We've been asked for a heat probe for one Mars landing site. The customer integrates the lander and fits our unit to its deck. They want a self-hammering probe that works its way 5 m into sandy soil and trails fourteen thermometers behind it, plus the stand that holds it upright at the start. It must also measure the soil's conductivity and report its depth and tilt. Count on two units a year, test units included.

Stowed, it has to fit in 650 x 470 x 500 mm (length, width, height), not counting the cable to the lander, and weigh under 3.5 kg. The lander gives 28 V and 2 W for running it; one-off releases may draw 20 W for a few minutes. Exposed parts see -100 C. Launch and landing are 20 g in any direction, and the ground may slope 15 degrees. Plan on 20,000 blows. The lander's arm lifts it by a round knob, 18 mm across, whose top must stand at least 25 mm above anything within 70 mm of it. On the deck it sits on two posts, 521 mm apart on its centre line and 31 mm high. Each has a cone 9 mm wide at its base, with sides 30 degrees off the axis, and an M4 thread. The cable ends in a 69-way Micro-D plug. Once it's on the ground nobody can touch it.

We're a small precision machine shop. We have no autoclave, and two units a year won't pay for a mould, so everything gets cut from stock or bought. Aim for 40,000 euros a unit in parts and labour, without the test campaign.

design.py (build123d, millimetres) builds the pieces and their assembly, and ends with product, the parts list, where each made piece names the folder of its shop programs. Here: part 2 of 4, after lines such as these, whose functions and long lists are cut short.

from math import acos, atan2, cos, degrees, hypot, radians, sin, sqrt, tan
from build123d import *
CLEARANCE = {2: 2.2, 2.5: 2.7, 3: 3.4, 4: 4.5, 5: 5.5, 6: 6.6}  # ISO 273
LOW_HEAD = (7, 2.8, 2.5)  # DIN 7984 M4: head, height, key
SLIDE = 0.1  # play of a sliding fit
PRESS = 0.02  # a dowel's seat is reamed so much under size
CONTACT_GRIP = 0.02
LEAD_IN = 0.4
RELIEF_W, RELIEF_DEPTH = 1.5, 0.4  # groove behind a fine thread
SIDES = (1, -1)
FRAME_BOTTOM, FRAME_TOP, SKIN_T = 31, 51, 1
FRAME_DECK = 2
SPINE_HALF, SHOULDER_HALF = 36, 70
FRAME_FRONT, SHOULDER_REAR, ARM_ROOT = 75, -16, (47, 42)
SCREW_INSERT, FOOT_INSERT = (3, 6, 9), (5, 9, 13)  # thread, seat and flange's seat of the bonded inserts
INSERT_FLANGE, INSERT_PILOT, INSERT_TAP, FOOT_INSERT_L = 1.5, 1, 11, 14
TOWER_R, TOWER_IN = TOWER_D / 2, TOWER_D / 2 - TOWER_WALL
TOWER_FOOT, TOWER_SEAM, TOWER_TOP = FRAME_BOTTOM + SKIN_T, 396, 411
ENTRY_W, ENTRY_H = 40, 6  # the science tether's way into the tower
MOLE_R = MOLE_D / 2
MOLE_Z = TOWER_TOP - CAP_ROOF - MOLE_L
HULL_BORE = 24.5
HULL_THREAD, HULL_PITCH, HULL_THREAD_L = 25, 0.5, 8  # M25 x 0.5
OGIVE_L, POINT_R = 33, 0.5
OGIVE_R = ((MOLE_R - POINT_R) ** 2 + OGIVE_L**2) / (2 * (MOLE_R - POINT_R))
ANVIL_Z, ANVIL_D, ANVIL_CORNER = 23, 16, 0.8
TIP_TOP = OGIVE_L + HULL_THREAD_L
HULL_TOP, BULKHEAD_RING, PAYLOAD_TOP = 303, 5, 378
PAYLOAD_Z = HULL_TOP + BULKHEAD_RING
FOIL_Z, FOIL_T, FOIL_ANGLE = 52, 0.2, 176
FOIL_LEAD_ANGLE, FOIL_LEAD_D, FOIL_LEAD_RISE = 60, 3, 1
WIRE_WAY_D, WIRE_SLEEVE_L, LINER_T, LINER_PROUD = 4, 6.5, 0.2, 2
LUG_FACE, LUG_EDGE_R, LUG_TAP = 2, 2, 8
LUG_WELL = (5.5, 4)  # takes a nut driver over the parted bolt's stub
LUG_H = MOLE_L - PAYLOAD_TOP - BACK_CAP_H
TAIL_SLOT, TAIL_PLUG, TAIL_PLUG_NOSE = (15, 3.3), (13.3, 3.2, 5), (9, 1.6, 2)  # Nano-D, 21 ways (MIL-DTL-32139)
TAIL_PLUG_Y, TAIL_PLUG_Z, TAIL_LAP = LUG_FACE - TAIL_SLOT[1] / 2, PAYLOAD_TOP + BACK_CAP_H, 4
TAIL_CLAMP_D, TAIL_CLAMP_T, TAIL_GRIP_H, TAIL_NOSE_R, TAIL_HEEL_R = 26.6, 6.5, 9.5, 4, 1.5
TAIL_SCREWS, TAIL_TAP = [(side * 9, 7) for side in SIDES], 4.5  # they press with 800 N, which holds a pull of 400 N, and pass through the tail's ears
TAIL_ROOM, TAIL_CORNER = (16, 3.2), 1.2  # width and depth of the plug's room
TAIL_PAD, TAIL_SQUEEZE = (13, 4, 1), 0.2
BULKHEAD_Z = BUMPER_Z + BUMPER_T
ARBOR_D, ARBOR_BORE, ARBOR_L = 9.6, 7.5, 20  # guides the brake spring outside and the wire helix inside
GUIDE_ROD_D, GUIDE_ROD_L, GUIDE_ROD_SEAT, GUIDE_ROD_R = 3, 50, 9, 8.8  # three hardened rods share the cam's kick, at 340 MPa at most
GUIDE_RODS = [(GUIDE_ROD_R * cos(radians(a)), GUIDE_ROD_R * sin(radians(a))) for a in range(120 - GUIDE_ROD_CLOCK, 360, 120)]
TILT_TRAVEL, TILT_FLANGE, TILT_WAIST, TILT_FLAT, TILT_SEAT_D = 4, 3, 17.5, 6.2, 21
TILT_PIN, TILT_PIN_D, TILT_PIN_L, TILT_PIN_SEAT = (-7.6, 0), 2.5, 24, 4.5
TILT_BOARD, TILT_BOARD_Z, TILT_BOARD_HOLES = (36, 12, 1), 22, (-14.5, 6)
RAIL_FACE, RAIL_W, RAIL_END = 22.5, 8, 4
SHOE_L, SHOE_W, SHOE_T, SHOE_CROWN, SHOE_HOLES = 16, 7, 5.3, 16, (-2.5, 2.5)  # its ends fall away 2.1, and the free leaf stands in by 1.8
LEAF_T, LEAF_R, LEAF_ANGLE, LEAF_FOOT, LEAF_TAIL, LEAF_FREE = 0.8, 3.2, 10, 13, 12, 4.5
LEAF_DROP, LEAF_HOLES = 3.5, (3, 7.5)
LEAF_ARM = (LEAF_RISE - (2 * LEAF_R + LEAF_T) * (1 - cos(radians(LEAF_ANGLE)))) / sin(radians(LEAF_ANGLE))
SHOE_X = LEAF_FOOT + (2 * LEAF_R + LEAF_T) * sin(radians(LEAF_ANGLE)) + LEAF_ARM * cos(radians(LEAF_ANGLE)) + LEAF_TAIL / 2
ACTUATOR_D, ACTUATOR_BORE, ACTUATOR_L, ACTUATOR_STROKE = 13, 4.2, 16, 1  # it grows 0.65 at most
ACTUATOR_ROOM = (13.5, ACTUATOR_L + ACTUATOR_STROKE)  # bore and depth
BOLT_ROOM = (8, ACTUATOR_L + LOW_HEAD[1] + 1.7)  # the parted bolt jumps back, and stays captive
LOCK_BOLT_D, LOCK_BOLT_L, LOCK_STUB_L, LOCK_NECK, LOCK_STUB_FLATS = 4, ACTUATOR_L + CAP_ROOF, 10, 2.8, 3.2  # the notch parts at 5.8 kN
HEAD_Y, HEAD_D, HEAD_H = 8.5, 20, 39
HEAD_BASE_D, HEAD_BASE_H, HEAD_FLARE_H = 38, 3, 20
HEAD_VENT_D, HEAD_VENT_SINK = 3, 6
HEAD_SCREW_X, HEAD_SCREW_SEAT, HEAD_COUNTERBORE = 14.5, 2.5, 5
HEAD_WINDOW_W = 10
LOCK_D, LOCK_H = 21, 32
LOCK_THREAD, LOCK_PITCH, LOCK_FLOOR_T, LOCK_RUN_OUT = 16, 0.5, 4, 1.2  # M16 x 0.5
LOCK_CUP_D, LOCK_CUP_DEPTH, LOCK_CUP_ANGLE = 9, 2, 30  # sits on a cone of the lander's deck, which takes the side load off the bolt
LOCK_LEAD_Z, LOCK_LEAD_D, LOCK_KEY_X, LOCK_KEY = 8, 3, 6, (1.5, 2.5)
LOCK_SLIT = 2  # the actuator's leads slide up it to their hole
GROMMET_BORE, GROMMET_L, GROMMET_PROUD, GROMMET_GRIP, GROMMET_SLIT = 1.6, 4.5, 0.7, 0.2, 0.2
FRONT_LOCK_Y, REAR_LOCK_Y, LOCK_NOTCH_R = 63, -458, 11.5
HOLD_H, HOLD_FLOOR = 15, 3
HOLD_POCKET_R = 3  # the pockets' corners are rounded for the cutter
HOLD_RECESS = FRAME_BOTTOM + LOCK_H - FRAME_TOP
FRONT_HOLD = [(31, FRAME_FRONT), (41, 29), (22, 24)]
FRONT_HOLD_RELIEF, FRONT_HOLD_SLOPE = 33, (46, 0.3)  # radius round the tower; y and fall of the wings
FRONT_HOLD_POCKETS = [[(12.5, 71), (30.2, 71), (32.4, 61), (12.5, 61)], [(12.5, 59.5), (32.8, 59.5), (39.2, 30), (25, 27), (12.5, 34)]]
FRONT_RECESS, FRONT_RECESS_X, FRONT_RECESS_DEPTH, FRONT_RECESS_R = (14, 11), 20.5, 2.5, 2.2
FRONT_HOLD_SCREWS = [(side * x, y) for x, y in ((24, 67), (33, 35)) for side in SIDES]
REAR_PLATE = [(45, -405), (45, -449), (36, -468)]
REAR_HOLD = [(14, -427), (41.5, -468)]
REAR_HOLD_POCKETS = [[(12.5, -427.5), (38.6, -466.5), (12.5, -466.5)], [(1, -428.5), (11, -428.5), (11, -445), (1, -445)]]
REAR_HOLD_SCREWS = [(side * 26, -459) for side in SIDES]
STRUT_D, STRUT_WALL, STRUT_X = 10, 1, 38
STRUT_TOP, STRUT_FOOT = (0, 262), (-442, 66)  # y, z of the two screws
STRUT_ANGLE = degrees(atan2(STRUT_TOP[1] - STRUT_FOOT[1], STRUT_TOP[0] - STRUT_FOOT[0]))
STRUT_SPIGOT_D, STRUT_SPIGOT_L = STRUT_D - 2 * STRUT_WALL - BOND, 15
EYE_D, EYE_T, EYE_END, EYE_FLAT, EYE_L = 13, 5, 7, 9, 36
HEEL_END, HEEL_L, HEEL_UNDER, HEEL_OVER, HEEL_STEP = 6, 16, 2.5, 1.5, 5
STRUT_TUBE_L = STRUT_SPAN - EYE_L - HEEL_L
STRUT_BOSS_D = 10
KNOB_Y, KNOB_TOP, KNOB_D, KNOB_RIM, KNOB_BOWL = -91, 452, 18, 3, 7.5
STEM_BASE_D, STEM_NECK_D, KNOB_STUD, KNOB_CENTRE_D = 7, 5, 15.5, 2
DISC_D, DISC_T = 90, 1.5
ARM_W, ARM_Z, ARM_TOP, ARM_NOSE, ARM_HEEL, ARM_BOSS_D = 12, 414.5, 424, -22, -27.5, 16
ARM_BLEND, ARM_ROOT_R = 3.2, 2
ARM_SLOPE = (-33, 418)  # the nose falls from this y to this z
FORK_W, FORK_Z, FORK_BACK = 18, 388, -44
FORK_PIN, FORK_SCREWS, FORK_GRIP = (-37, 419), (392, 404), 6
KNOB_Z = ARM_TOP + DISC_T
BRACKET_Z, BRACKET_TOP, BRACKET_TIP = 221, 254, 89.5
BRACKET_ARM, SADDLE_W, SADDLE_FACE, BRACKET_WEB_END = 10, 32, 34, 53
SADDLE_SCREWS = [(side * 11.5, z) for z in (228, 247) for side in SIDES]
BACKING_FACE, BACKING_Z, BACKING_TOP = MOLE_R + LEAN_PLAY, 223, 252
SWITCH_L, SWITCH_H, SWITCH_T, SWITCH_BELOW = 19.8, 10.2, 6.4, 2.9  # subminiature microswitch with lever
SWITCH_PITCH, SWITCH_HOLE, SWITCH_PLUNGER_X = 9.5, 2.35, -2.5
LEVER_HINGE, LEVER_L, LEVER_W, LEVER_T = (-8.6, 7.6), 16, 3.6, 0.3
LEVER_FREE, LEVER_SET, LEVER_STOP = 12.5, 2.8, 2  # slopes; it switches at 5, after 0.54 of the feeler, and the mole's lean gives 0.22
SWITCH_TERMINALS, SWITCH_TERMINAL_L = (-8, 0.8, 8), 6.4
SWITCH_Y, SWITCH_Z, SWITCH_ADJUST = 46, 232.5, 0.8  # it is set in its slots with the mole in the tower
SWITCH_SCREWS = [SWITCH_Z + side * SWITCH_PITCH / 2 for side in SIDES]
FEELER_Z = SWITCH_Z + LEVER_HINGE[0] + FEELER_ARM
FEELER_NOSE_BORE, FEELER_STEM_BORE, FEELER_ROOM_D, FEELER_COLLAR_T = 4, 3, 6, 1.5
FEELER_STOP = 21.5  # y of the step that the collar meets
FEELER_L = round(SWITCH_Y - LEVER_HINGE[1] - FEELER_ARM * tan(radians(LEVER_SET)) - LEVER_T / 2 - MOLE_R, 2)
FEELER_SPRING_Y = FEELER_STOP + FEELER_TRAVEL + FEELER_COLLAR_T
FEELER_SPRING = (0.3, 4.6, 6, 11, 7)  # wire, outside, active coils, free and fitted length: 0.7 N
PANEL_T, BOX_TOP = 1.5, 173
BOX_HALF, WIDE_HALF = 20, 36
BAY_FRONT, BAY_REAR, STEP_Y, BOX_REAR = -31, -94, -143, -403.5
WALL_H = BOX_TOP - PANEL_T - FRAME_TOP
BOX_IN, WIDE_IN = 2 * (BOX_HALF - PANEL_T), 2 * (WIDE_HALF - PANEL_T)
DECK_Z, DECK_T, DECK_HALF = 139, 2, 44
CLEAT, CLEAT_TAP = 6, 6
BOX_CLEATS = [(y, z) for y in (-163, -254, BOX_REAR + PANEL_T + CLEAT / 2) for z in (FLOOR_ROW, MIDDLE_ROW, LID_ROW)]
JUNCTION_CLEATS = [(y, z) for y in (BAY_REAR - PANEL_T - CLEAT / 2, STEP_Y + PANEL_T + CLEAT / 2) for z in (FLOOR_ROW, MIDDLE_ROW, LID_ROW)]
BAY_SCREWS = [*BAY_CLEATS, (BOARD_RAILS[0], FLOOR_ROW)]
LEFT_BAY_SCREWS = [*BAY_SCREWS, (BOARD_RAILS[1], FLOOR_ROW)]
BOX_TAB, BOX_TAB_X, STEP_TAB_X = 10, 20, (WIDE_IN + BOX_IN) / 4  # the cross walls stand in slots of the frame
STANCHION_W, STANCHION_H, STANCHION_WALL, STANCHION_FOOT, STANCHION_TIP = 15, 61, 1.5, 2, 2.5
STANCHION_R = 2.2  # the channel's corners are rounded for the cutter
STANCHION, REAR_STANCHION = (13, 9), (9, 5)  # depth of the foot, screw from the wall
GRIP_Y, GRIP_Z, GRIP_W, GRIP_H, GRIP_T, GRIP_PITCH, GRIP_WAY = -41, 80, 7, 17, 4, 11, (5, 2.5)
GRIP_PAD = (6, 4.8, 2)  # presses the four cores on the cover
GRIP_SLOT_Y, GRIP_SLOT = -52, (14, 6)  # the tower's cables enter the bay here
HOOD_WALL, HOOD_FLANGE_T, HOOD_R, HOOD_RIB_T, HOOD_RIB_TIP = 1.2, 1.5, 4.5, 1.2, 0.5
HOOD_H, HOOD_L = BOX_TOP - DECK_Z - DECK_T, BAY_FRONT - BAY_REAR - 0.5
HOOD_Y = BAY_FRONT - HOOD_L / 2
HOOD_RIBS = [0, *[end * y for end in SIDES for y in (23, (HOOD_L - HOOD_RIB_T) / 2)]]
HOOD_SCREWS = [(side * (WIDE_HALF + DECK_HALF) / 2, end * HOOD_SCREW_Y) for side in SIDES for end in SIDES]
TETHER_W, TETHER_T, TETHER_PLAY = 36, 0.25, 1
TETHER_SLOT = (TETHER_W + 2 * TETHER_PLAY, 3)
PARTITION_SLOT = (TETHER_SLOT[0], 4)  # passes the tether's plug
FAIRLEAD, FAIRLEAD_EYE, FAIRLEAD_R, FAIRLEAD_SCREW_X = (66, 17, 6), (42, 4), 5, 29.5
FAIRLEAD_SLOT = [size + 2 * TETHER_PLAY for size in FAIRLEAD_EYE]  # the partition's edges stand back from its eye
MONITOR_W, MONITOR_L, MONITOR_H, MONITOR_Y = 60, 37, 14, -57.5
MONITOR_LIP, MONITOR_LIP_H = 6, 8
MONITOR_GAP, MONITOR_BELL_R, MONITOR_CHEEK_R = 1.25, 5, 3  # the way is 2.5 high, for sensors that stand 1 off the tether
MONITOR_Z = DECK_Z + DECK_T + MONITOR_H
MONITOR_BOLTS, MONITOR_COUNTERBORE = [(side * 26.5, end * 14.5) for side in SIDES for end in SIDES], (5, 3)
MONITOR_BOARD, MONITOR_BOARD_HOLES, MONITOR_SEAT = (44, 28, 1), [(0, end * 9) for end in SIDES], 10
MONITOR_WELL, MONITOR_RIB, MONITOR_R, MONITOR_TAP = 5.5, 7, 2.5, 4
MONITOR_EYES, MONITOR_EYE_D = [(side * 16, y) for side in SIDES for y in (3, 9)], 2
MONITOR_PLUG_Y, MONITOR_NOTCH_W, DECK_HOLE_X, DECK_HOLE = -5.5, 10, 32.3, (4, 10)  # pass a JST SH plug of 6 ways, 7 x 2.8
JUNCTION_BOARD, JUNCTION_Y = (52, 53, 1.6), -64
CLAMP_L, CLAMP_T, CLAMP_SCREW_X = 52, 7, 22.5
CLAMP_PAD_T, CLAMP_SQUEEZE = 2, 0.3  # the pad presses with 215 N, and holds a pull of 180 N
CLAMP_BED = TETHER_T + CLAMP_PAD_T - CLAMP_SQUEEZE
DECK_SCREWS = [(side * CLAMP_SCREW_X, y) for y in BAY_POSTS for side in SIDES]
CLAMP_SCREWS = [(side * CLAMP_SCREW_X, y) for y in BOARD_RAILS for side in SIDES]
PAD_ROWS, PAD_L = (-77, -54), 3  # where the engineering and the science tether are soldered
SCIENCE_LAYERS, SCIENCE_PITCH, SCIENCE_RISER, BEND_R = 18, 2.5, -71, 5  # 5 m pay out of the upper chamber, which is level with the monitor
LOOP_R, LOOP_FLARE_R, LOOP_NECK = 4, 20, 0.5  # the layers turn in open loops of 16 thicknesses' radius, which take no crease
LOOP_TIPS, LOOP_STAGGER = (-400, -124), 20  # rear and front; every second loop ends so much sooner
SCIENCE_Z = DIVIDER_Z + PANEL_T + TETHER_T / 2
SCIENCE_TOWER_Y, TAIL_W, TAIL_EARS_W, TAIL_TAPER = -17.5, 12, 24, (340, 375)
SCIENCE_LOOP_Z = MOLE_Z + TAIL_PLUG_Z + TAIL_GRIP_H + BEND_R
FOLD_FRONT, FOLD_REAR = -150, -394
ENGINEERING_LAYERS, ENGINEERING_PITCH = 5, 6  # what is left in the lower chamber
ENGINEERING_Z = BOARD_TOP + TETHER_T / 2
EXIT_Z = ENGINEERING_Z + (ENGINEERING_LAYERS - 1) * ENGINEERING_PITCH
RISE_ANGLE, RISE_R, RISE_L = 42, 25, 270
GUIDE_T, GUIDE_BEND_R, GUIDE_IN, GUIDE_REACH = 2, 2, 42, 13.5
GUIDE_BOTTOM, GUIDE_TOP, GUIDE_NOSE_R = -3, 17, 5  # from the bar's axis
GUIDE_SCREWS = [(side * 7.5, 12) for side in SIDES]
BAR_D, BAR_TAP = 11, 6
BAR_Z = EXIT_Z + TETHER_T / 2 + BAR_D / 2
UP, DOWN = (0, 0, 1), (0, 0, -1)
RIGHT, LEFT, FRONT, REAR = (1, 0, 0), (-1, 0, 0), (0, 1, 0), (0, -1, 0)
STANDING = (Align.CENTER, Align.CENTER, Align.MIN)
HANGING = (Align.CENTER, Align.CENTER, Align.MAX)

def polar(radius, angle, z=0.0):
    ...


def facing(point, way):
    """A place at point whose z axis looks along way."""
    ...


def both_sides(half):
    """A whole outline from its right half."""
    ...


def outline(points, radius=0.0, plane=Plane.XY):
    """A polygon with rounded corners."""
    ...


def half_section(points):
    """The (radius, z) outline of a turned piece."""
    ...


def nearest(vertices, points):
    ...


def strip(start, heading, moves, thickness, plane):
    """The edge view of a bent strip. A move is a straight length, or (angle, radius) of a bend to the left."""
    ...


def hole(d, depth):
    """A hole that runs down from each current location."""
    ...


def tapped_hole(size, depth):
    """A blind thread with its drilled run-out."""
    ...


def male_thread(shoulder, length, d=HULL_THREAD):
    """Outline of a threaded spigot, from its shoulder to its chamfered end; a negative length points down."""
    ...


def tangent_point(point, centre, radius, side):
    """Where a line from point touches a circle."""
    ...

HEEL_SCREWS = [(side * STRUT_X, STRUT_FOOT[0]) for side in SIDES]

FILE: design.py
def make_friction_spring():
    """Presses its shoe on the hull with about 26 N; the six grip with 39 N, and the lower three with 8 N at the least friction, against 6 N of recoil."""
    radius = LEAF_R + LEAF_T / 2
    with BuildPart() as leaf:
        extrude(strip((0, LEAF_T / 2), 0, [LEAF_FOOT, (LEAF_ANGLE, radius), LEAF_ARM, (-LEAF_ANGLE, radius), LEAF_TAIL], LEAF_T, Plane.XZ), RAIL_W / 2, both=True)
        with Locations(*[(x, 0) for x in LEAF_HOLES], *[(SHOE_X + x, 0) for x in SHOE_HOLES]):
            Hole(CLEARANCE[2] / 2)
    return leaf.part


def make_friction_shoe():
    """Hollow to the hull and crowned along it, so that it bears on the foils with 11 MPa. Acetal stands for PEEK"""
    with BuildPart() as shoe:
        with BuildSketch(Plane.XZ):
            with Locations((0, SHOE_T - SHOE_CROWN)):
                Circle(SHOE_CROWN)
            Rectangle(SHOE_L, 4 * SHOE_T, mode=Mode.INTERSECT)
        revolve(axis=Axis((0, 0, SHOE_T + MOLE_R), RIGHT))
        Box(SHOE_L, SHOE_W, 2 * SHOE_T, align=STANDING, mode=Mode.INTERSECT)
        with Locations(*[(x, 0) for x in SHOE_HOLES]):
            Hole(2 / 2)  # M2
    return shoe.part


# ================================================================ launch locks
def make_lock_head():
    with BuildPart() as head:
        revolve(half_section([
            (HEAD_VENT_D / 2, 0), (HEAD_BASE_D / 2, 0), (HEAD_BASE_D / 2, HEAD_BASE_H), (HEAD_D / 2, HEAD_FLARE_H), (HEAD_D / 2, HEAD_H - LEAD_IN), (HEAD_D / 2 - LEAD_IN, HEAD_H),
            (HEAD_VENT_SINK / 2, HEAD_H), (HEAD_VENT_D / 2, HEAD_H - (HEAD_VENT_SINK - HEAD_VENT_D) / 2)]), Axis.Z)
        with Locations(facing((0, 0, 0), DOWN)):
            hole(*ACTUATOR_ROOM)
            hole(*BOLT_ROOM)
        Box(2 * HEAD_BASE_D, HEAD_D + 2 * LEAD_IN, HEAD_H, align=STANDING, mode=Mode.INTERSECT)
        Box(HEAD_WINDOW_W, HEAD_D, ACTUATOR_ROOM[1], align=(Align.CENTER, Align.MAX, Align.MIN), mode=Mode.SUBTRACT)
        with Locations(*[(side * HEAD_SCREW_X, 0, HEAD_FLARE_H) for side in SIDES]):
            hole(CLEARANCE[2.5], HEAD_FLARE_H)
            hole(HEAD_COUNTERBORE, HEAD_FLARE_H - HEAD_SCREW_SEAT)
    return head.part


def make_lock_actuator():
    """A shape-memory sleeve in its heater jacket: when hot it grows and parts the bolt at its notch."""
    with BuildPart() as actuator:
        Cylinder(ACTUATOR_D / 2, ACTUATOR_L, align=STANDING)
        chamfer(actuator.edges().filter_by(GeomType.CIRCLE), 1)
        Hole(ACTUATOR_BORE / 2)
    return actuator.part


def make_lock_bolt():
    r, (head, height, key) = LOCK_BOLT_D / 2, LOW_HEAD
    with BuildPart() as bolt:
        revolve(half_section([(0, -LOCK_BOLT_L), (LOCK_NECK / 2, -LOCK_BOLT_L), (r, 1 - LOCK_BOLT_L), (r, 0), (head / 2, 0), (head / 2, height), (0, height)]), Axis.Z)
        key_socket(key, height, 0.7 * height)
    return bolt.part


def make_lock_bolt_stub():
    """The threaded end of that bolt, which stays in the mole. After a test it is screwed out by its hexagon, which stands free in the lug's well."""
    with BuildPart() as stub:
        with BuildSketch():
            RegularPolygon(LOCK_STUB_FLATS / 2, 6, major_radius=False)
        extrude(amount=-LUG_WELL[1])
        with Locations((0, 0, -LUG_WELL[1])):
            Cylinder(LOCK_BOLT_D / 2, LOCK_STUB_L - LUG_WELL[1], align=HANGING)
        revolve(half_section([(LOCK_NECK / 2, 0), (LOCK_BOLT_D / 2, 0), (LOCK_BOLT_D / 2, -1)]), Axis.Z, mode=Mode.SUBTRACT)
    return stub.part


def make_lock_housing():
    with BuildPart() as housing:
        Cylinder(LOCK_D / 2, LOCK_H, align=STANDING)
        chamfer(housing.edges().filter_by(GeomType.CIRCLE), LEAD_IN)
        with Locations(facing((0, 0, 0), DOWN)):
            hole(LOCK_THREAD, LOCK_FLOOR_T)
            for d, depth in (ACTUATOR_ROOM, BOLT_ROOM):
                hole(d, LOCK_FLOOR_T + depth)
            hole(6, LOCK_H)  # M6
        with Locations(facing((LOCK_D / 2, 0, LOCK_LEAD_Z), RIGHT)):
            hole(LOCK_LEAD_D, LOCK_D / 2)
        Box(LOCK_D, LOCK_SLIT, LOCK_LEAD_Z, align=(Align.MIN, Align.CENTER, Align.MIN), mode=Mode.SUBTRACT)
    return housing.part


def make_plug(size, nose, corner):
    """Its mating face lies on z = 0, and its nose points down."""
    with BuildPart() as plug:
        with BuildSketch():
            RectangleRounded(*size[:2], corner)
        extrude(amount=size[2])
        Box(*nose, align=HANGING)
    return plug.part


def make_socket(size, nose, corner):
    """Its mating face lies on z = 0 and looks up."""
    with BuildPart() as socket:
        with BuildSketch():
            RectangleRounded(*size[:2], corner)
        extrude(amount=-size[2])
        Box(nose[0] - CONTACT_GRIP, *nose[1:], align=HANGING, mode=Mode.SUBTRACT)
    return socket.part


def make_grommet():
    """Split, so that it goes over leads that already have their plug."""
    with BuildPart() as grommet:
        Cylinder((LOCK_LEAD_D + GROMMET_GRIP) / 2, GROMMET_L, align=HANGING)
        Hole(GROMMET_BORE / 2)
        Box(LOCK_LEAD_D, GROMMET_SLIT, GROMMET_L, align=(Align.MIN, Align.CENTER, Align.MAX), mode=Mode.SUBTRACT)
    return grommet.part


def make_lock_floor():
    """Is screwed home against the housing's shoulder, so the actuator keeps its room."""
    r, bore, threaded = LOCK_THREAD / 2, CLEARANCE[LOCK_BOLT_D] / 2, LOCK_FLOOR_T - LOCK_RUN_OUT
    with BuildPart() as floor:
        revolve(half_section([
            (LOCK_CUP_D / 2, 0), (r, 0), (r, threaded), (r - RELIEF_DEPTH, threaded), (r - RELIEF_DEPTH, LOCK_FLOOR_T), (bore, LOCK_FLOOR_T), (bore, LOCK_CUP_DEPTH),
            (LOCK_CUP_D / 2 - LOCK_CUP_DEPTH * tan(radians(LOCK_CUP_ANGLE)), LOCK_CUP_DEPTH)]), Axis.Z)
        with Locations(*[facing((side * LOCK_KEY_X, 0, 0), DOWN) for side in SIDES]):
            hole(*LOCK_KEY)  # for a pin spanner
    return floor.part


def hold_down_features(pockets, screws, lock_y, way):
    """Ribbed pockets, screw holes over the inserts' pilots, and the seat of the lock, which opens along way."""
    for points in pockets:
        for side in SIDES:
            extrude(outline([(side * x, y) for x, y in points], HOLD_POCKET_R, Plane.XY.offset(HOLD_FLOOR)), HOLD_H, dir=UP, mode=Mode.SUBTRACT)
    with BuildSketch() as seat:
        with Locations((0, lock_y + way * LOCK_D / 2)):
            SlotCenterToCenter(LOCK_D, LOCK_D + SLIDE, rotation=90)
    extrude(seat.sketch, HOLD_RECESS, dir=UP, mode=Mode.SUBTRACT)
    with Locations(*[facing((x, y, 0), DOWN) for x, y in screws]):
        hole(CLEARANCE[3], HOLD_H)
        hole(SCREW_INSERT[1], INSERT_PILOT)
    with Locations((0, lock_y)):
        Hole(CLEARANCE[6] / 2)


def make_front_hold_down():
    start, fall = FRONT_HOLD_SLOPE
    with BuildPart() as bracket:
        extrude(outline(both_sides(FRONT_HOLD), 2), HOLD_H, dir=UP)
        Hole(FRONT_HOLD_RELIEF)
        extrude(outline([(start, HOLD_H), (0, HOLD_H), (0, HOLD_H - fall * start)], plane=Plane.YZ), SHOULDER_HALF, both=True, mode=Mode.SUBTRACT)
        with BuildSketch(Plane.XZ.offset(-FRAME_FRONT)):
            with Locations(*[(side * FRONT_RECESS_X, HOLD_H / 2) for side in SIDES]):
                RectangleRounded(*FRONT_RECESS, FRONT_RECESS_R)
        extrude(amount=FRONT_RECESS_DEPTH, mode=Mode.SUBTRACT)
        hold_down_features(FRONT_HOLD_POCKETS, FRONT_HOLD_SCREWS, FRONT_LOCK_Y, 1)
    return bracket.part


STRUT_BOSS_H = STRUT_FOOT[1] - HEEL_UNDER - FRAME_TOP


def make_rear_hold_down():
    with BuildPart() as bracket:
        extrude(outline(both_sides(REAR_PLATE), 4), HOLD_FLOOR, dir=UP)
        extrude(outline(both_sides(REAR_HOLD), 4.5), HOLD_H, dir=UP)
        with Locations(*HEEL_SCREWS):
            Cylinder(STRUT_BOSS_D / 2, STRUT_BOSS_H, align=STANDING)
        hold_down_features(REAR_HOLD_POCKETS, [*REAR_HOLD_SCREWS, *HEEL_SCREWS], REAR_LOCK_Y, -1)
    return bracket.part


# ================================================================ struts
def strut_spigot(shoulder):
    end = shoulder + STRUT_SPIGOT_L
    return [(STRUT_D / 2, shoulder), (STRUT_SPIGOT_D / 2, shoulder), (STRUT_SPIGOT_D / 2, end - LEAD_IN), (STRUT_SPIGOT_D / 2 - LEAD_IN, end), (0, end)]


def make_strut_tube():
    with BuildPart() as tube:
        Cylinder(STRUT_D / 2, STRUT_TUBE_L, align=STANDING)
        Hole(STRUT_D / 2 - STRUT_WALL)
    return tube.part


EYE_SLOPE = (EYE_D - EYE_T) / 2 / EYE_L


def make_strut_eye():
    with BuildPart() as eye:
        revolve(half_section([(0, -EYE_END), (EYE_D / 2 - 1, -EYE_END), (EYE_D / 2, 1 - EYE_END), (EYE_D / 2, EYE_FLAT), *strut_spigot(EYE_L)]), Axis.Z)
        for side in SIDES:
            flat = [(EYE_T / 2, -EYE_END), (EYE_T / 2, EYE_FLAT), (EYE_T / 2 + EYE_SLOPE * (EYE_L - EYE_FLAT), EYE_L), (EYE_D, EYE_L), (EYE_D, -EYE_END)]
            extrude(outline([(side * x, z) for x, z in flat], plane=Plane.XZ), EYE_D, both=True, mode=Mode.SUBTRACT)
        with Locations(facing((0, 0, 0), RIGHT)):
            Hole(CLEARANCE[3] / 2)
    return eye.part


def make_strut_heel():
    """Its flats are level when the strut is fitted."""
    level = Plane((0, 0, 0), x_dir=RIGHT, z_dir=(0, -cos(radians(STRUT_ANGLE)), sin(radians(STRUT_ANGLE))))
    with BuildPart() as heel:
        revolve(half_section([(0, -HEEL_END), (STRUT_D / 2 - LEAD_IN, -HEEL_END), (STRUT_D / 2, LEAD_IN - HEEL_END), *strut_spigot(HEEL_L)]), Axis.Z)
        with Locations(level.offset(-HEEL_UNDER)):
            Box(2 * STRUT_D, 4 * STRUT_D, STRUT_D, align=HANGING, mode=Mode.SUBTRACT)
        with Locations(level.location * Pos(0, HEEL_STEP - STRUT_D, HEEL_OVER)):
            Box(2 * STRUT_D, 2 * STRUT_D, STRUT_D, align=STANDING, mode=Mode.SUBTRACT)
        with Locations(level):
            Hole(CLEARANCE[3] / 2, STRUT_D / 2)
    return heel.part


# ================================================================ lifting point
def make_lifting_fork():
    """Its origin lies on the tower's axis."""
    with BuildPart() as fork:
        with BuildSketch():
            Rectangle(FORK_W, -FORK_BACK, align=(Align.CENTER, Align.MAX))
            Circle(TOWER_R, mode=Mode.SUBTRACT)
        extrude(amount=ARM_TOP - FORK_Z)
        with Locations((0, 0, ARM_Z - FORK_Z)):
            Box(ARM_W + SLIDE, -2 * FORK_BACK, ARM_TOP - ARM_Z, align=STANDING, mode=Mode.SUBTRACT)
        with Locations(*[facing((0, FORK_BACK, z - FORK_Z), REAR) for z in FORK_SCREWS]):
            hole(CLEARANCE[3], -FORK_BACK)
            hole(6, -FORK_BACK - TOWER_R - FORK_GRIP)
        with Locations(facing((-FORK_W / 2, FORK_PIN[0], FORK_PIN[1] - FORK_Z), LEFT)):
            hole(3.2, FORK_W / 2)
            hole(3, FORK_W)  # M3 in the right cheek
    return fork.part


def make_lifting_arm():
    """Its origin lies on the fork's screw; under load its nose bears on the tower cap."""
    y, z = FORK_PIN
    side_view = [(ARM_NOSE, TOWER_TOP), (ARM_NOSE, ARM_SLOPE[1]), (ARM_SLOPE[0], ARM_TOP), (KNOB_Y, ARM_TOP), (KNOB_Y, ARM_Z), (ARM_HEEL, ARM_Z), (ARM_HEEL, TOWER_TOP)]
    with BuildPart() as arm:
        with BuildSketch(Plane.YZ) as side:
            add(outline([(a - y, b - z) for a, b in side_view]))
            fillet(nearest(side.vertices(), [(ARM_HEEL - y, ARM_Z - z)]), ARM_ROOT_R)
            Circle(3.2 / 2, mode=Mode.SUBTRACT)
        extrude(amount=ARM_W / 2, both=True)
        with Locations((0, KNOB_Y - y, ARM_Z - z)):
            Cylinder(ARM_BOSS_D / 2, ARM_TOP - ARM_Z, align=STANDING)
            Hole(CLEARANCE[4] / 2)
        fillet(arm.edges().filter_by(Axis.Z).filter_by(lambda e: KNOB_Y < e.center().Y + y < KNOB_Y + ARM_BOSS_D / 2 and abs(e.center().X) > ARM_W / 3), ARM_BLEND)
    return arm.part


def make_lifting_disc():
    with BuildPart() as disc:
        Cylinder(DISC_D / 2, DISC_T, align=STANDING)
        Hole(CLEARANCE[4] / 2)
    return disc.part


def make_lifting_knob():
    top = KNOB_TOP - KNOB_Z
    rim, neck = (KNOB_D / 2, top - KNOB_RIM), (STEM_NECK_D / 2, top - KNOB_RIM - KNOB_BOWL)
    with BuildPart() as knob:
        with BuildSketch(Plane.XZ):
            with BuildLine():
                Polyline(rim, (KNOB_D / 2, top - LEAD_IN), (KNOB_D / 2 - LEAD_IN, top), (0, top), (0, -KNOB_STUD), (2 - LEAD_IN, -KNOB_STUD), (2, LEAD_IN - KNOB_STUD),
                         (2, 0), (STEM_BASE_D / 2, 0), (STEM_BASE_D / 2, 1), neck)
                TangentArc(rim, neck, tangent=(0, -1))
            make_face()
        revolve(axis=Axis.Z)
        with Locations((0, 0, top)):
            hole(KNOB_CENTRE_D, 3)
    return knob.part


# ================================================================ forward bracket and contact switch
def make_forward_bracket():
    """Its origin lies on the tower's axis."""
    height = BRACKET_TOP - BRACKET_Z
    with BuildPart() as bracket:
        with BuildSketch():
            Rectangle(SADDLE_W, SADDLE_FACE, align=(Align.CENTER, Align.MIN))
            Circle(TOWER_R, mode=Mode.SUBTRACT)
        extrude(amount=height)
        with BuildSketch(Plane.YZ) as side:
            add(outline([(SADDLE_FACE - 1, 0), (SADDLE_FACE, 0), (SADDLE_FACE, height - BRACKET_ARM), (BRACKET_TIP, height - BRACKET_ARM), (BRACKET_TIP, height), (SADDLE_FACE - 1, height)]))
            fillet(nearest(side.vertices(), [(SADDLE_FACE, height - BRACKET_ARM)]), 3.2)
        extrude(amount=BRACKET_ARM / 2, both=True)
        with BuildSketch(Plane.YZ.offset(-BRACKET_ARM / 2)) as web:
            add(outline([(SADDLE_FACE, 0), (BRACKET_WEB_END, 0), (BRACKET_WEB_END, height - BRACKET_ARM), (BRACKET_TIP, height - BRACKET_ARM), (BRACKET_TIP, height), (SADDLE_FACE, height)]))
            fillet(nearest(web.vertices(), [(BRACKET_WEB_END, height - BRACKET_ARM)]), 3.2)
            with Locations(*[(SWITCH_Y, z - BRACKET_Z) for z in SWITCH_SCREWS]):
                SlotCenterToCenter(2 * SWITCH_ADJUST, CLEARANCE[2], mode=Mode.SUBTRACT)
        extrude(amount=(BRACKET_ARM - SWITCH_T) / 2, dir=RIGHT)
        with Locations(*[facing((x, SADDLE_FACE, z - BRACKET_Z), FRONT) for x, z in SADDLE_SCREWS]):
            hole(CLEARANCE[2.5], SADDLE_FACE)
        with Locations(facing((0, 0, FEELER_Z - BRACKET_Z), REAR)):
            hole(FEELER_STEM_BORE, SADDLE_FACE)
            hole(FEELER_ROOM_D, FEELER_SPRING_Y + FEELER_SPRING[4])
    return bracket.part


def make_backing_plate():
    with BuildPart() as plate:
        with BuildSketch():
            Circle(TOWER_IN)
            with Locations((0, BACKING_FACE)):
                Rectangle(SADDLE_W, TOWER_R, align=(Align.CENTER, Align.MIN), mode=Mode.INTERSECT)
        extrude(amount=BACKING_TOP - BACKING_Z)
        with Locations(*[facing((x, TOWER_R, z - BACKING_Z), FRONT) for x, z in SADDLE_SCREWS]):
            hole(2.5, TOWER_R)  # M2.5
        with Locations(facing((0, TOWER_R, FEELER_Z - BACKING_Z), FRONT)):
            hole(FEELER_NOSE_BORE, TOWER_R)
            hole(FEELER_ROOM_D, TOWER_R - FEELER_STOP)
    return plate.part


def make_feeler():
    """Lies on the hull and holds the switch pressed until the mole's rear end has passed."""
    r, stem, collar = (FEELER_NOSE_BORE - SLIDE) / 2, FEELER_STEM_BORE / 2 - SLIDE, FEELER_ROOM_D / 2 - LEAD_IN
    seat = FEELER_SPRING_Y - MOLE_R
    with BuildPart() as feeler:
        with BuildSketch(Plane.XZ):
            with BuildLine():
                Polyline((r, r), (r, seat - FEELER_COLLAR_T), (collar, seat - FEELER_COLLAR_T), (collar, seat), (stem, seat), (stem, FEELER_L - stem))
                TangentArc((stem, FEELER_L - stem), (0, FEELER_L), tangent=(0, 1))
                Line((0, FEELER_L), (0, 0))
                TangentArc((0, 0), (r, r), tangent=(1, 0))
            make_face()
        revolve(axis=Axis.Z)
    return feeler.part


def make_switch_case():
    top = SWITCH_H - SWITCH_BELOW
    with BuildPart() as case:
        with Locations((0, top - SWITCH_H / 2)):
            Box(SWITCH_L, SWITCH_H, SWITCH_T, align=STANDING)
        chamfer(case.edges().filter_by(Axis.Z), 0.4)
        with GridLocations(SWITCH_PITCH, 0, 2, 1):
            Hole(SWITCH_HOLE / 2)
        with Locations((SWITCH_PLUNGER_X, top - 1.4, SWITCH_T / 2)):
            Box(2.9, 2.8, 2.1, mode=Mode.SUBTRACT)  # the plunger's guide
        with Locations((*LEVER_HINGE, SWITCH_T / 2)):
            Cylinder(0.65, LEVER_W + 0.2, mode=Mode.SUBTRACT)  # groove for the hinge
    return case.part


def make_switch_lever():
    """Its origin is the case's."""
    top = LEVER_HINGE[1] + (SWITCH_PLUNGER_X - LEVER_HINGE[0]) * tan(radians(LEVER_FREE)) - 0.1
    foot = SWITCH_H - SWITCH_BELOW - 1
    with BuildPart() as lever:
        with Locations(Location((*LEVER_HINGE, SWITCH_T / 2), (0, 0, LEVER_FREE))):
            Cylinder(0.6, LEVER_W)  # rolled hinge
            Box(LEVER_L, LEVER_T, LEVER_W, align=(Align.MIN, Align.CENTER, Align.CENTER))
        with Locations(facing((SWITCH_PLUNGER_X, top, SWITCH_T / 2), FRONT)):
            Cylinder(1, top - foot, align=HANGING)
    return lever.part


def make_switch_terminals():
    with BuildPart() as tabs:
        with Locations(*[(x, -SWITCH_BELOW - SWITCH_TERMINAL_L / 2, SWITCH_T / 2) for x in SWITCH_TERMINALS]):
            Box(0.5, SWITCH_TERMINAL_L, 3.2)
        with Locations(*[facing((x, 2.2 - SWITCH_BELOW - SWITCH_TERMINAL_L, SWITCH_T / 2), RIGHT) for x in SWITCH_TERMINALS]):
            Cylinder(0.8, 2, mode=Mode.SUBTRACT)  # solder eyes
    return tabs.part

# ================================================================ tether box
def panel(length, height, holes=(), d=CLEARANCE[2], slots=(), tabs=()):
    """A flat panel from its lower left corner, with screw holes, slots (x, y, length, width), and tabs so far from its middle."""
    with BuildPart() as sheet:
        with BuildSketch():
            Rectangle(length, height, align=(Align.MIN, Align.MIN))
            for x in tabs:
                with Locations((length / 2 + x, 0)):
                    Rectangle(BOX_TAB, FRAME_DECK, align=(Align.CENTER, Align.MAX))
            for point in holes:
                with Locations(point):
                    Circle(d / 2, mode=Mode.SUBTRACT)
            for x, y, slot_length, width in slots:
                with Locations((x, y)):
                    RectangleRounded(slot_length, width, 0.9, mode=Mode.SUBTRACT)
        extrude(amount=PANEL_T)
    return sheet.part


def on_side(points, rear):
    """Places (y, z) on the side panel that begins at rear."""
    return [(y - rear, z - FRAME_TOP) for y, z in points]


BOX_L = STEP_Y - BOX_REAR
GRIP_SCREWS = [(GRIP_Y, GRIP_Z + side * GRIP_PITCH / 2) for side in SIDES]


def make_box_wall():
    return panel(BOX_L, WALL_H)


def make_box_cover():
    return panel(BOX_L, WALL_H, on_side(BOX_CLEATS, BOX_REAR))


def make_junction_wall():
    return panel(BAY_REAR - STEP_Y, WALL_H)


def make_junction_cover():
    return panel(BAY_REAR - STEP_Y, WALL_H, on_side(JUNCTION_CLEATS, STEP_Y))


def make_right_bay_cover():
    return panel(BAY_FRONT - BAY_REAR, DECK_Z - FRAME_TOP, on_side(BAY_SCREWS, BAY_REAR))


def make_left_bay_cover():
    return panel(BAY_FRONT - BAY_REAR, DECK_Z - FRAME_TOP, on_side([*LEFT_BAY_SCREWS, *GRIP_SCREWS], BAY_REAR), slots=[(GRIP_SLOT_Y - BAY_REAR, GRIP_Z - FRAME_TOP, *GRIP_SLOT)])


def make_step_wall():
    return panel((WIDE_IN - BOX_IN) / 2, WALL_H, tabs=[0])


def make_bay_front():
    return panel(WIDE_IN, DECK_Z - FRAME_TOP, tabs=[-BOX_TAB_X, BOX_TAB_X])


def make_bay_partition():
    middle, eye = WIDE_IN / 2, MONITOR_Z - FRAME_TOP
    slots = [*[(middle, z - FRAME_TOP, *PARTITION_SLOT) for z in (ENGINEERING_Z, SCIENCE_Z)], (middle, eye, *FAIRLEAD_SLOT)]
    return panel(WIDE_IN, WALL_H, [(middle + side * FAIRLEAD_SCREW_X, eye) for side in SIDES], slots=slots, tabs=[-BOX_TAB_X, BOX_TAB_X])


def make_fairlead():
    """Its back lies on the partition. Its bell mouth takes the science tether from any layer, and leads it level into the monitor."""
    with BuildPart() as fairlead:
        with BuildSketch():
            SlotOverall(*FAIRLEAD[:2])
            SlotOverall(*FAIRLEAD_EYE, mode=Mode.SUBTRACT)
        extrude(amount=FAIRLEAD[2])
        fillet(fairlead.faces().sort_by(Axis.Z)[-1].inner_wires()[0].edges(), FAIRLEAD_R)
        with GridLocations(2 * FAIRLEAD_SCREW_X, 0, 2, 1):
            Hole(2 / 2)  # M2
    return fairlead.part


def make_upper_end_wall():
    """The engineering tether leaves through the gap between the two end walls."""
    bottom = EXIT_Z + TETHER_SLOT[1] / 2
    return panel(BOX_IN, BOX_TOP - PANEL_T - bottom, [(BOX_IN / 2 + x, BAR_Z + z - bottom) for x, z in GUIDE_SCREWS], CLEARANCE[2.5])


def make_lower_end_wall():
    return panel(BOX_IN, EXIT_Z - TETHER_SLOT[1] / 2 - FRAME_TOP, tabs=[0])


def make_divider():
    return panel(BOX_IN, BAY_REAR - BOX_REAR - 2 * PANEL_T)


def make_lid():
    with BuildPart() as lid:
        extrude(outline(both_sides([(WIDE_HALF, BAY_REAR - STEP_Y), (WIDE_HALF, 0), (BOX_HALF, 0), (BOX_HALF, BOX_REAR - STEP_Y)])), PANEL_T, dir=UP)
    return lid.part


def make_deck():
    """Its origin lies under the middle of the hood."""
    shift = MONITOR_Y - HOOD_Y
    with BuildPart() as deck:
        with Locations((0, (BAY_FRONT + BAY_REAR) / 2 - HOOD_Y)):
            Box(2 * DECK_HALF, BAY_FRONT - BAY_REAR, DECK_T, align=STANDING)
        with Locations(*HOOD_SCREWS, *[(x, y - HOOD_Y) for x, y in DECK_SCREWS]):
            Hole(CLEARANCE[2] / 2)
        with Locations(*[(x, y + shift) for x, y in MONITOR_BOLTS]):
            Hole(CLEARANCE[2.5] / 2)
        with BuildSketch():
            with Locations(*[(side * DECK_HOLE_X, MONITOR_PLUG_Y + shift) for side in SIDES]):
                RectangleRounded(*DECK_HOLE, 1)
        extrude(amount=DECK_T, mode=Mode.SUBTRACT)
    return deck.part


def make_cleat(length, board_screws=False):
    with BuildPart() as cleat:
        Box(length, CLEAT, CLEAT)
        with Locations(*[facing((side * length / 2, 0, 0), (side, 0, 0)) for side in SIDES]):
            tapped_hole(2, CLEAT_TAP)
        if board_screws:
            with Locations(*[(side * CLAMP_SCREW_X, 0) for side in SIDES]):
                Hole(2 / 2)  # M2
    return cleat.part


def make_short_cleat():
    return make_cleat(BOX_IN)


def make_long_cleat():
    return make_cleat(WIDE_IN)


def make_board_rail():
    return make_cleat(WIDE_IN, board_screws=True)


def make_stanchion(kind=STANCHION):
    """A channel whose back lies on x = 0."""
    depth, screw = kind
    with BuildPart() as post:
        extrude(outline([(0, 0), (depth, 0), (depth, STANCHION_FOOT), (STANCHION_TIP, STANCHION_H), (0, STANCHION_H)], plane=Plane.XZ), STANCHION_W / 2, both=True)
        with BuildSketch(Plane.YZ.offset(STANCHION_WALL)):
            with Locations((0, STANCHION_FOOT + STANCHION_H)):
                RectangleRounded(STANCHION_W - 2 * STANCHION_WALL, 2 * STANCHION_H, STANCHION_R)
        extrude(amount=depth, mode=Mode.SUBTRACT)
        with Locations((screw, 0, STANCHION_FOOT)):
            hole(CLEARANCE[3], STANCHION_FOOT)
    return post.part


def make_rear_stanchion():
    return make_stanchion(REAR_STANCHION)


def make_cable_grip():
    with BuildPart() as grip:
        Box(GRIP_W, GRIP_H, GRIP_T, align=STANDING)
        Box(GRIP_W, *GRIP_WAY, align=STANDING, mode=Mode.SUBTRACT)
        with GridLocations(0, GRIP_PITCH, 1, 2):
            Hole(CLEARANCE[2] / 2)
    return grip.part


def make_grip_pad():
    """At its free thickness: the cores sink into it."""
    with BuildPart() as pad:
        Box(*GRIP_PAD, align=STANDING)
    return pad.part


HOOD_NOTCH_H = MONITOR_H + TETHER_SLOT[1]


def make_hood():
    """Open below and toward the partition."""
    with BuildPart() as hood:
        Box(2 * WIDE_HALF, HOOD_L, HOOD_H, align=STANDING)
        Box(2 * DECK_HALF, HOOD_L, HOOD_FLANGE_T, align=STANDING)
        for y in HOOD_RIBS:
            rib = both_sides([(DECK_HALF, HOOD_FLANGE_T), (WIDE_HALF + HOOD_RIB_TIP, HOOD_H)])
            extrude(outline(rib, plane=Plane.XZ.offset(y)), HOOD_RIB_T / 2, both=True)
        with BuildSketch():
            with Locations((0, -HOOD_L / 2 - HOOD_WALL)):
                RectangleRounded(2 * (WIDE_HALF - HOOD_WALL), 2 * HOOD_L, HOOD_R)
        extrude(amount=HOOD_H - HOOD_WALL, mode=Mode.SUBTRACT)
        Box(ENTRY_W, 2 * HOOD_L, HOOD_NOTCH_H, align=STANDING, mode=Mode.SUBTRACT)
        with Locations(*[(x, y, HOOD_FLANGE_T) for x, y in HOOD_SCREWS]):
            hole(CLEARANCE[2], HOOD_FLANGE_T)
    return hood.part


def make_exit_guide():
    """Its back lies on z = 0 and its cheeks stand up; y = 0 is level with the bar."""
    inner, outer, tangent = GUIDE_IN / 2, GUIDE_IN / 2 + GUIDE_T, GUIDE_BEND_R + GUIDE_T
    radius = GUIDE_BEND_R + GUIDE_T / 2
    with BuildPart() as guide:
        extrude(strip((-inner - GUIDE_T / 2, tangent), -90, [(90, radius), GUIDE_IN - 2 * GUIDE_BEND_R, (90, radius)], GUIDE_T, Plane.XZ.offset(-GUIDE_BOTTOM)), GUIDE_TOP - GUIDE_BOTTOM, dir=FRONT)
        for x in (inner, -outer):
            extrude(Plane.YZ.offset(x) * guide_cheek(), GUIDE_T, dir=RIGHT)
        with Locations(*GUIDE_SCREWS):
            Hole(CLEARANCE[2.5] / 2)
    return guide.part


def guide_cheek():
    root, shoulder, nose = GUIDE_BEND_R + GUIDE_T, GUIDE_BEND_R + GUIDE_T + 5, (0, GUIDE_REACH)
    low, high = tangent_point((GUIDE_BOTTOM, root + 2), nose, GUIDE_NOSE_R, -1), tangent_point((GUIDE_TOP, shoulder), nose, GUIDE_NOSE_R, 1)
    with BuildSketch() as cheek:
        with BuildLine():
            Polyline(low, (GUIDE_BOTTOM, root + 2), (GUIDE_BOTTOM, root), (GUIDE_TOP, root), (GUIDE_TOP, shoulder), high)
            ThreePointArc(high, (0, GUIDE_REACH + GUIDE_NOSE_R), low)
        make_face()
        with Locations(nose):
            Circle(CLEARANCE[2.5] / 2, mode=Mode.SUBTRACT)
    return cheek.sketch


def make_guide_bar():
    length = GUIDE_IN - SLIDE
    with BuildPart() as bar:
        Cylinder(BAR_D / 2, length)
        chamfer(bar.edges().filter_by(GeomType.CIRCLE), LEAD_IN)
        with Locations(*[facing((0, 0, side * length / 2), (0, 0, side)) for side in SIDES]):
            tapped_hole(2.5, BAR_TAP)
    return bar.part


# ================================================================ length monitor, boards and tethers
def make_monitor_half():
    """Two of these lie face to face on z = 0; the science tether runs between them, through bell mouths and past four light barriers."""
    pocket = (MONITOR_BOARD[0] + 1, MONITOR_BOARD[1] + 1)
    well = (pocket[0] - MONITOR_RIB) / 2
    with BuildPart() as half:
        with BuildSketch(Plane.YZ) as side:
            with Locations((0, MONITOR_GAP)):
                Rectangle(MONITOR_L + 2 * MONITOR_LIP, MONITOR_LIP_H - MONITOR_GAP, align=(Align.CENTER, Align.MIN))
                fillet(side.vertices().group_by(Axis.Y)[0], MONITOR_BELL_R)
                Rectangle(MONITOR_L, MONITOR_H - MONITOR_GAP, align=(Align.CENTER, Align.MIN))
        extrude(amount=MONITOR_W / 2, both=True)
        with BuildSketch() as cheeks:
            Rectangle(MONITOR_W, MONITOR_L)
            Rectangle(TETHER_W + TETHER_PLAY, MONITOR_L, mode=Mode.SUBTRACT)
            fillet(cheeks.vertices().filter_by(lambda v: abs(v.X) < MONITOR_W / 2 - 1), MONITOR_CHEEK_R)
        extrude(amount=MONITOR_GAP)
        with BuildSketch(Plane.XY.offset(MONITOR_SEAT)):
            RectangleRounded(*pocket, MONITOR_R)
        extrude(amount=MONITOR_H, mode=Mode.SUBTRACT)
        with BuildSketch(Plane.XY.offset(MONITOR_WELL)):
            with GridLocations(well + MONITOR_RIB, 0, 2, 1):
                RectangleRounded(well, pocket[1], MONITOR_R)
            with Locations((-MONITOR_W / 2, MONITOR_PLUG_Y)):
                Rectangle(MONITOR_W / 2, MONITOR_NOTCH_W)
        extrude(amount=MONITOR_H, mode=Mode.SUBTRACT)
        with Locations(*MONITOR_EYES):
            Hole(MONITOR_EYE_D / 2)
        with Locations(*[(x, y, MONITOR_SEAT) for x, y in MONITOR_BOARD_HOLES]):
            tapped_hole(2, MONITOR_TAP)
        with Locations(*[(x, y, MONITOR_H) for x, y in MONITOR_BOLTS]):
            hole(CLEARANCE[2.5], MONITOR_H)
            hole(*MONITOR_COUNTERBORE)
    return half.part


BOARD_CORNER = 2.5
JUNCTION_HOLES = [(x, y - JUNCTION_Y) for x, y in CLAMP_SCREWS]


def bare_board(size, holes):
    with BuildPart() as board:
        with BuildSketch():
            RectangleRounded(size[0], size[1], BOARD_CORNER)
            with Locations(*holes):
                Circle(CLEARANCE[2] / 2, mode=Mode.SUBTRACT)
        extrude(amount=size[2])
    return board.part


def make_emitter_board():
    return bare_board(MONITOR_BOARD, MONITOR_BOARD_HOLES)


def make_detector_board():
    return bare_board(MONITOR_BOARD, MONITOR_BOARD_HOLES)


def make_junction_board():
    return bare_board(JUNCTION_BOARD, JUNCTION_HOLES)


def make_tilt_board():
    return bare_board(TILT_BOARD, [(x, 0) for x in TILT_BOARD_HOLES])


def make_tether_clamp():
    with BuildPart() as clamp:
        Box(CLAMP_L, CLEAT, CLAMP_T, align=STANDING)
        Box(TETHER_SLOT[0], CLEAT, CLAMP_BED, align=STANDING, mode=Mode.SUBTRACT)
        with GridLocations(2 * CLAMP_SCREW_X, 0, 2, 1):
            Hole(CLEARANCE[2] / 2)
    return clamp.part


def make_clamp_pad():
    """At its free thickness: the clamp squeezes it by 15%."""
    with BuildPart() as pad:
        Box(TETHER_W + TETHER_PLAY, CLEAT, CLAMP_PAD_T, align=STANDING)
    return pad.part


def folds(layers, pitch):
    """From the rear end of the lowest layer up to the beginning of the top one."""
    moves = []
    for layer in range(1, layers):
        moves += [(-180 if layer % 2 else 180, pitch / 2), FOLD_FRONT - FOLD_REAR]
    return moves[:-1]


def jog(run, rise, radius):
    """Slope and straight length of an S-bend between two level runs."""
    straight = sqrt(run**2 + rise**2 - 4 * radius * rise)
    return degrees(atan2(rise - 2 * radius, run) + atan2(2 * radius, straight)), straight


def loops(y, z, end):
    """From (y, z) on the divider, back and forth through the staggered loops, and down to the monitor's level at y = end."""
    flare = degrees(acos((LOOP_NECK / 2 + LOOP_FLARE_R) / (LOOP_R + LOOP_FLARE_R)))
    length = (LOOP_R + LOOP_FLARE_R) * sin(radians(flare)) + LOOP_R
    moves, last = [], SCIENCE_LAYERS - 1
    for layer in range(SCIENCE_LAYERS):
        way = 1 if layer % 2 else -1
        neck_y = STEP_Y if layer == last else LOOP_TIPS[layer % 2] - way * (length + LOOP_STAGGER * (layer // 2 % 2))
        neck_z = SCIENCE_Z + LOOP_R + layer * SCIENCE_PITCH
        slope, straight = jog(abs(neck_y - y), neck_z - z, LOOP_FLARE_R)
        moves += [(way * (slope + flare * bool(layer)), LOOP_FLARE_R), straight]
        if layer < last:
            moves += [(-way * (slope + flare), LOOP_FLARE_R), (way * (180 + 2 * flare), LOOP_R)]
            y, z = neck_y, neck_z + LOOP_NECK
    dip, slant = jog(end - neck_y, neck_z - MONITOR_Z, LOOP_FLARE_R)
    return [*moves, (-slope - dip, LOOP_FLARE_R), slant, (dip, LOOP_FLARE_R)]


def make_science_tether():
    """From the junction board through the upper chamber and the monitor, up the tower and over into the mole's clamp, where it has two ears without tracks."""
    start, fairlead, cap = PAD_ROWS[1] + PAD_L / 2, BAY_REAR - PANEL_T - FAIRLEAD[2], MOLE_Z + TAIL_PLUG_Z
    across_loop = LUG_FACE - TETHER_T / 2 - SCIENCE_TOWER_Y - 2 * BEND_R
    moves = [
        start - SCIENCE_RISER - BEND_R, (-90, BEND_R), SCIENCE_Z - ENGINEERING_Z - 2 * BEND_R, (90, BEND_R),
        *loops(SCIENCE_RISER - BEND_R, SCIENCE_Z, fairlead), SCIENCE_TOWER_Y - BEND_R - fairlead,
        (90, BEND_R), SCIENCE_LOOP_Z - MONITOR_Z - 2 * BEND_R, (-90, BEND_R), across_loop, (-90, BEND_R), TAIL_GRIP_H - TAIL_PLUG[2] + TAIL_LAP]
    taper = [(TETHER_W / 2, TAIL_TAPER[0]), (TAIL_W / 2, TAIL_TAPER[1])]
    ears = [(TAIL_EARS_W / 2, cap), (TAIL_EARS_W / 2, cap + TAIL_GRIP_H), (TAIL_W / 2, cap + TAIL_GRIP_H + TAIL_NOSE_R)]
    with BuildPart() as tether:
        extrude(strip((start, ENGINEERING_Z), 180, moves, TETHER_T, Plane.YZ), TETHER_W / 2, both=True)
        for edge, way in ((taper, REAR), (ears, FRONT)):
            for side in SIDES:
                trim = [*edge, (TAIL_W / 2, TOWER_TOP), (TETHER_W, TOWER_TOP), (TETHER_W, edge[0][1])]
                extrude(outline([(side * x, z) for x, z in trim], plane=Plane.XZ.offset(-SCIENCE_TOWER_Y / 2)), TOWER_R, dir=way, mode=Mode.SUBTRACT)
        with Locations(*[facing((x, LUG_FACE, cap + z), FRONT) for x, z in TAIL_SCREWS]):
            hole(CLEARANCE[2], TETHER_T)
    return tether.part


def make_engineering_tether():
    """From the junction board through the lower chamber and under the guide bar, up toward the lander."""
    start = PAD_ROWS[0] + PAD_L / 2
    moves = [start - FOLD_REAR, *folds(ENGINEERING_LAYERS, ENGINEERING_PITCH), FOLD_FRONT - BOX_REAR + GUIDE_REACH, (-RISE_ANGLE, RISE_R), RISE_L]
    with BuildPart() as tether:
        extrude(strip((start, ENGINEERING_Z), 180, moves, TETHER_T, Plane.YZ), TETHER_W / 2, both=True)
    return tether.part


def make_tether_plug():
    """The tether's tail is soldered on its front side, and lies on the lug."""
    with BuildPart() as plug:
        add(make_plug(TAIL_PLUG, TAIL_PLUG_NOSE, 1))
        with Locations((0, LUG_FACE - TETHER_T - TAIL_PLUG_Y, TAIL_PLUG[2])):
            Box(TAIL_EARS_W, TETHER_T, TAIL_LAP, align=(Align.CENTER, Align.MIN, Align.MAX), mode=Mode.SUBTRACT)
    return plug.part


TAIL_CLAMP_FACE = LUG_FACE - TETHER_T


def make_tail_clamp():
    """Stands on the back cap. It pins the tail's ears to the lug, presses its tracks through a pad, shuts the plug in, and lets the tether leave over a round nose."""
    face = Plane.XZ.offset(-TAIL_CLAMP_FACE)
    with BuildPart() as clamp:
        with BuildSketch(Plane.YZ) as side:
            with Locations((TAIL_CLAMP_FACE, 0)):
                Rectangle(TAIL_CLAMP_T, TAIL_GRIP_H + TAIL_NOSE_R, align=(Align.MAX, Align.MIN))
            for y, radius in ((MOLE_R, TAIL_NOSE_R), (-MOLE_R, TAIL_HEEL_R)):
                fillet(nearest(side.vertices(), [(y, LUG_H)]), radius)
        extrude(amount=MOLE_R, both=True)
        Cylinder(TAIL_CLAMP_D / 2, LUG_H, align=STANDING, mode=Mode.INTERSECT)
        for width, top, depth in ((TAIL_ROOM[0], TAIL_PLUG[2], TAIL_ROOM[1]), (TAIL_PAD[0], TAIL_PLUG[2] + TAIL_PAD[1], TAIL_PAD[2] - TAIL_SQUEEZE)):
            with BuildSketch(face):
                RectangleRounded(width, 2 * top, TAIL_CORNER)
            extrude(amount=depth, mode=Mode.SUBTRACT)
        with Locations(*[facing((x, TAIL_CLAMP_FACE, z), FRONT) for x, z in TAIL_SCREWS]):
            hole(CLEARANCE[2], TAIL_CLAMP_T)
    return clamp.part


def make_tail_pad():
    """At its free thickness: the clamp squeezes it by 20%."""
    with BuildPart() as pad:
        with BuildSketch():
            RectangleRounded(*TAIL_PAD[:2], TAIL_CORNER)
        extrude(amount=TAIL_PAD[2])
    return pad.part


def make_lander_plug():
    """Micro-D, 69 ways (MIL-DTL-83513); the tether enters along +z."""
    with BuildPart() as plug:
        with Locations((0, 0, -4)):
            Box(TETHER_W + 3, 7, 11, align=STANDING)
        Box(TETHER_W, TETHER_T, 4, align=HANGING, mode=Mode.SUBTRACT)
        with BuildSketch(Plane.XY.offset(7)):
            RectangleRounded(46, 9, 1.5)
        extrude(amount=2.4)
        with BuildSketch(Plane.XY.offset(9.4)) as shell:
            Trapezoid(35, 5.8, 80)
            fillet(shell.vertices(), 1.5)
        extrude(amount=4.7)
    return plug.part


# ================================================================ mole: hull
def make_tip():
    with BuildPart() as tip:
        with BuildSketch(Plane.XZ) as half:
            with BuildLine():
                Polyline((MOLE_R, OGIVE_L), *male_thread(OGIVE_L, HULL_THREAD_L), (ANVIL_D / 2 + LEAD_IN, TIP_TOP), (ANVIL_D / 2, TIP_TOP - LEAD_IN),
                         (ANVIL_D / 2, ANVIL_Z), (0, ANVIL_Z), (0, 0), (POINT_R, 0))
                RadiusArc((POINT_R, 0), (MOLE_R, OGIVE_L), -OGIVE_R)
            make_face()
            fillet(nearest(half.vertices(), [(ANVIL_D / 2, ANVIL_Z)]), ANVIL_CORNER)
        revolve(axis=Axis.Z)
    return tip.part


def make_threaded_tube(length, foil_from=None):
    with BuildPart() as tube:
        Cylinder(MOLE_R, length, align=STANDING)
        Hole(HULL_BORE / 2)
        with Locations(facing((0, 0, 0), DOWN), (0, 0, length)):
            hole(HULL_THREAD, HULL_THREAD_L + 0.5)
        if foil_from:
            revolve(half_section([(MOLE_R - FOIL_T, foil_from), (MOLE_R, foil_from - FOIL_T), (MOLE_R, length), (MOLE_R - FOIL_T, length)]), Axis.Z, mode=Mode.SUBTRACT)
    return tube.part


def make_hull():
    return make_threaded_tube(HULL_TOP - OGIVE_L, FOIL_Z - OGIVE_L)


def make_payload_tube():
    """Its upper thread is left-handed: turning the tube draws bulkhead and back cap home, and twists no wire."""
    return make_threaded_tube(PAYLOAD_TOP - PAYLOAD_Z)


def make_heater_foil():
    """Heater and thermometer in one, under its cover film; flush with the hull."""
    length = HULL_TOP - FOIL_Z
    with BuildPart() as foil:
        blank = Plane.XZ.rotated((0, 0, -FOIL_ANGLE / 2))
        revolve(outline([(MOLE_R - FOIL_T, 0), (MOLE_R, 0), (MOLE_R, length), (MOLE_R - FOIL_T, length)], plane=blank), Axis.Z, FOIL_ANGLE)
    return foil.part


def make_bulkhead():
    """Joins the two tubes, and seats the bumper below and a shock spring above; z = 0 is the hull's end."""
    seat, top = BULKHEAD_Z - HULL_TOP, BULKHEAD_RING + HULL_THREAD_L
    end = seat - ARBOR_L
    with BuildPart() as bulkhead:
        revolve(half_section([
            (WIRE_WAY_D / 2, seat), (ARBOR_BORE / 2, seat), (ARBOR_BORE / 2, end), (ARBOR_D / 2 - LEAD_IN, end), (ARBOR_D / 2, end + LEAD_IN), (ARBOR_D / 2, seat), *reversed(male_thread(0, seat)),
            (MOLE_R, 0), (MOLE_R, BULKHEAD_RING), *male_thread(BULKHEAD_RING, HULL_THREAD_L), (TILT_SEAT_D / 2, top), (TILT_SEAT_D / 2, BULKHEAD_RING), (WIRE_WAY_D / 2, BULKHEAD_RING)]), Axis.Z)
        with Locations(*[facing((*rod, seat), DOWN) for rod in GUIDE_RODS]):
            hole(GUIDE_ROD_D - PRESS, GUIDE_ROD_SEAT)
        with Locations((*TILT_PIN, BULKHEAD_RING)):
            hole(TILT_PIN_D - PRESS, TILT_PIN_SEAT)
        with Locations(facing((0, 0, FOIL_LEAD_RISE), polar(1, FOIL_LEAD_ANGLE))):
            Hole(FOIL_LEAD_D / 2)  # for the foils' leads, potted
    return bulkhead.part
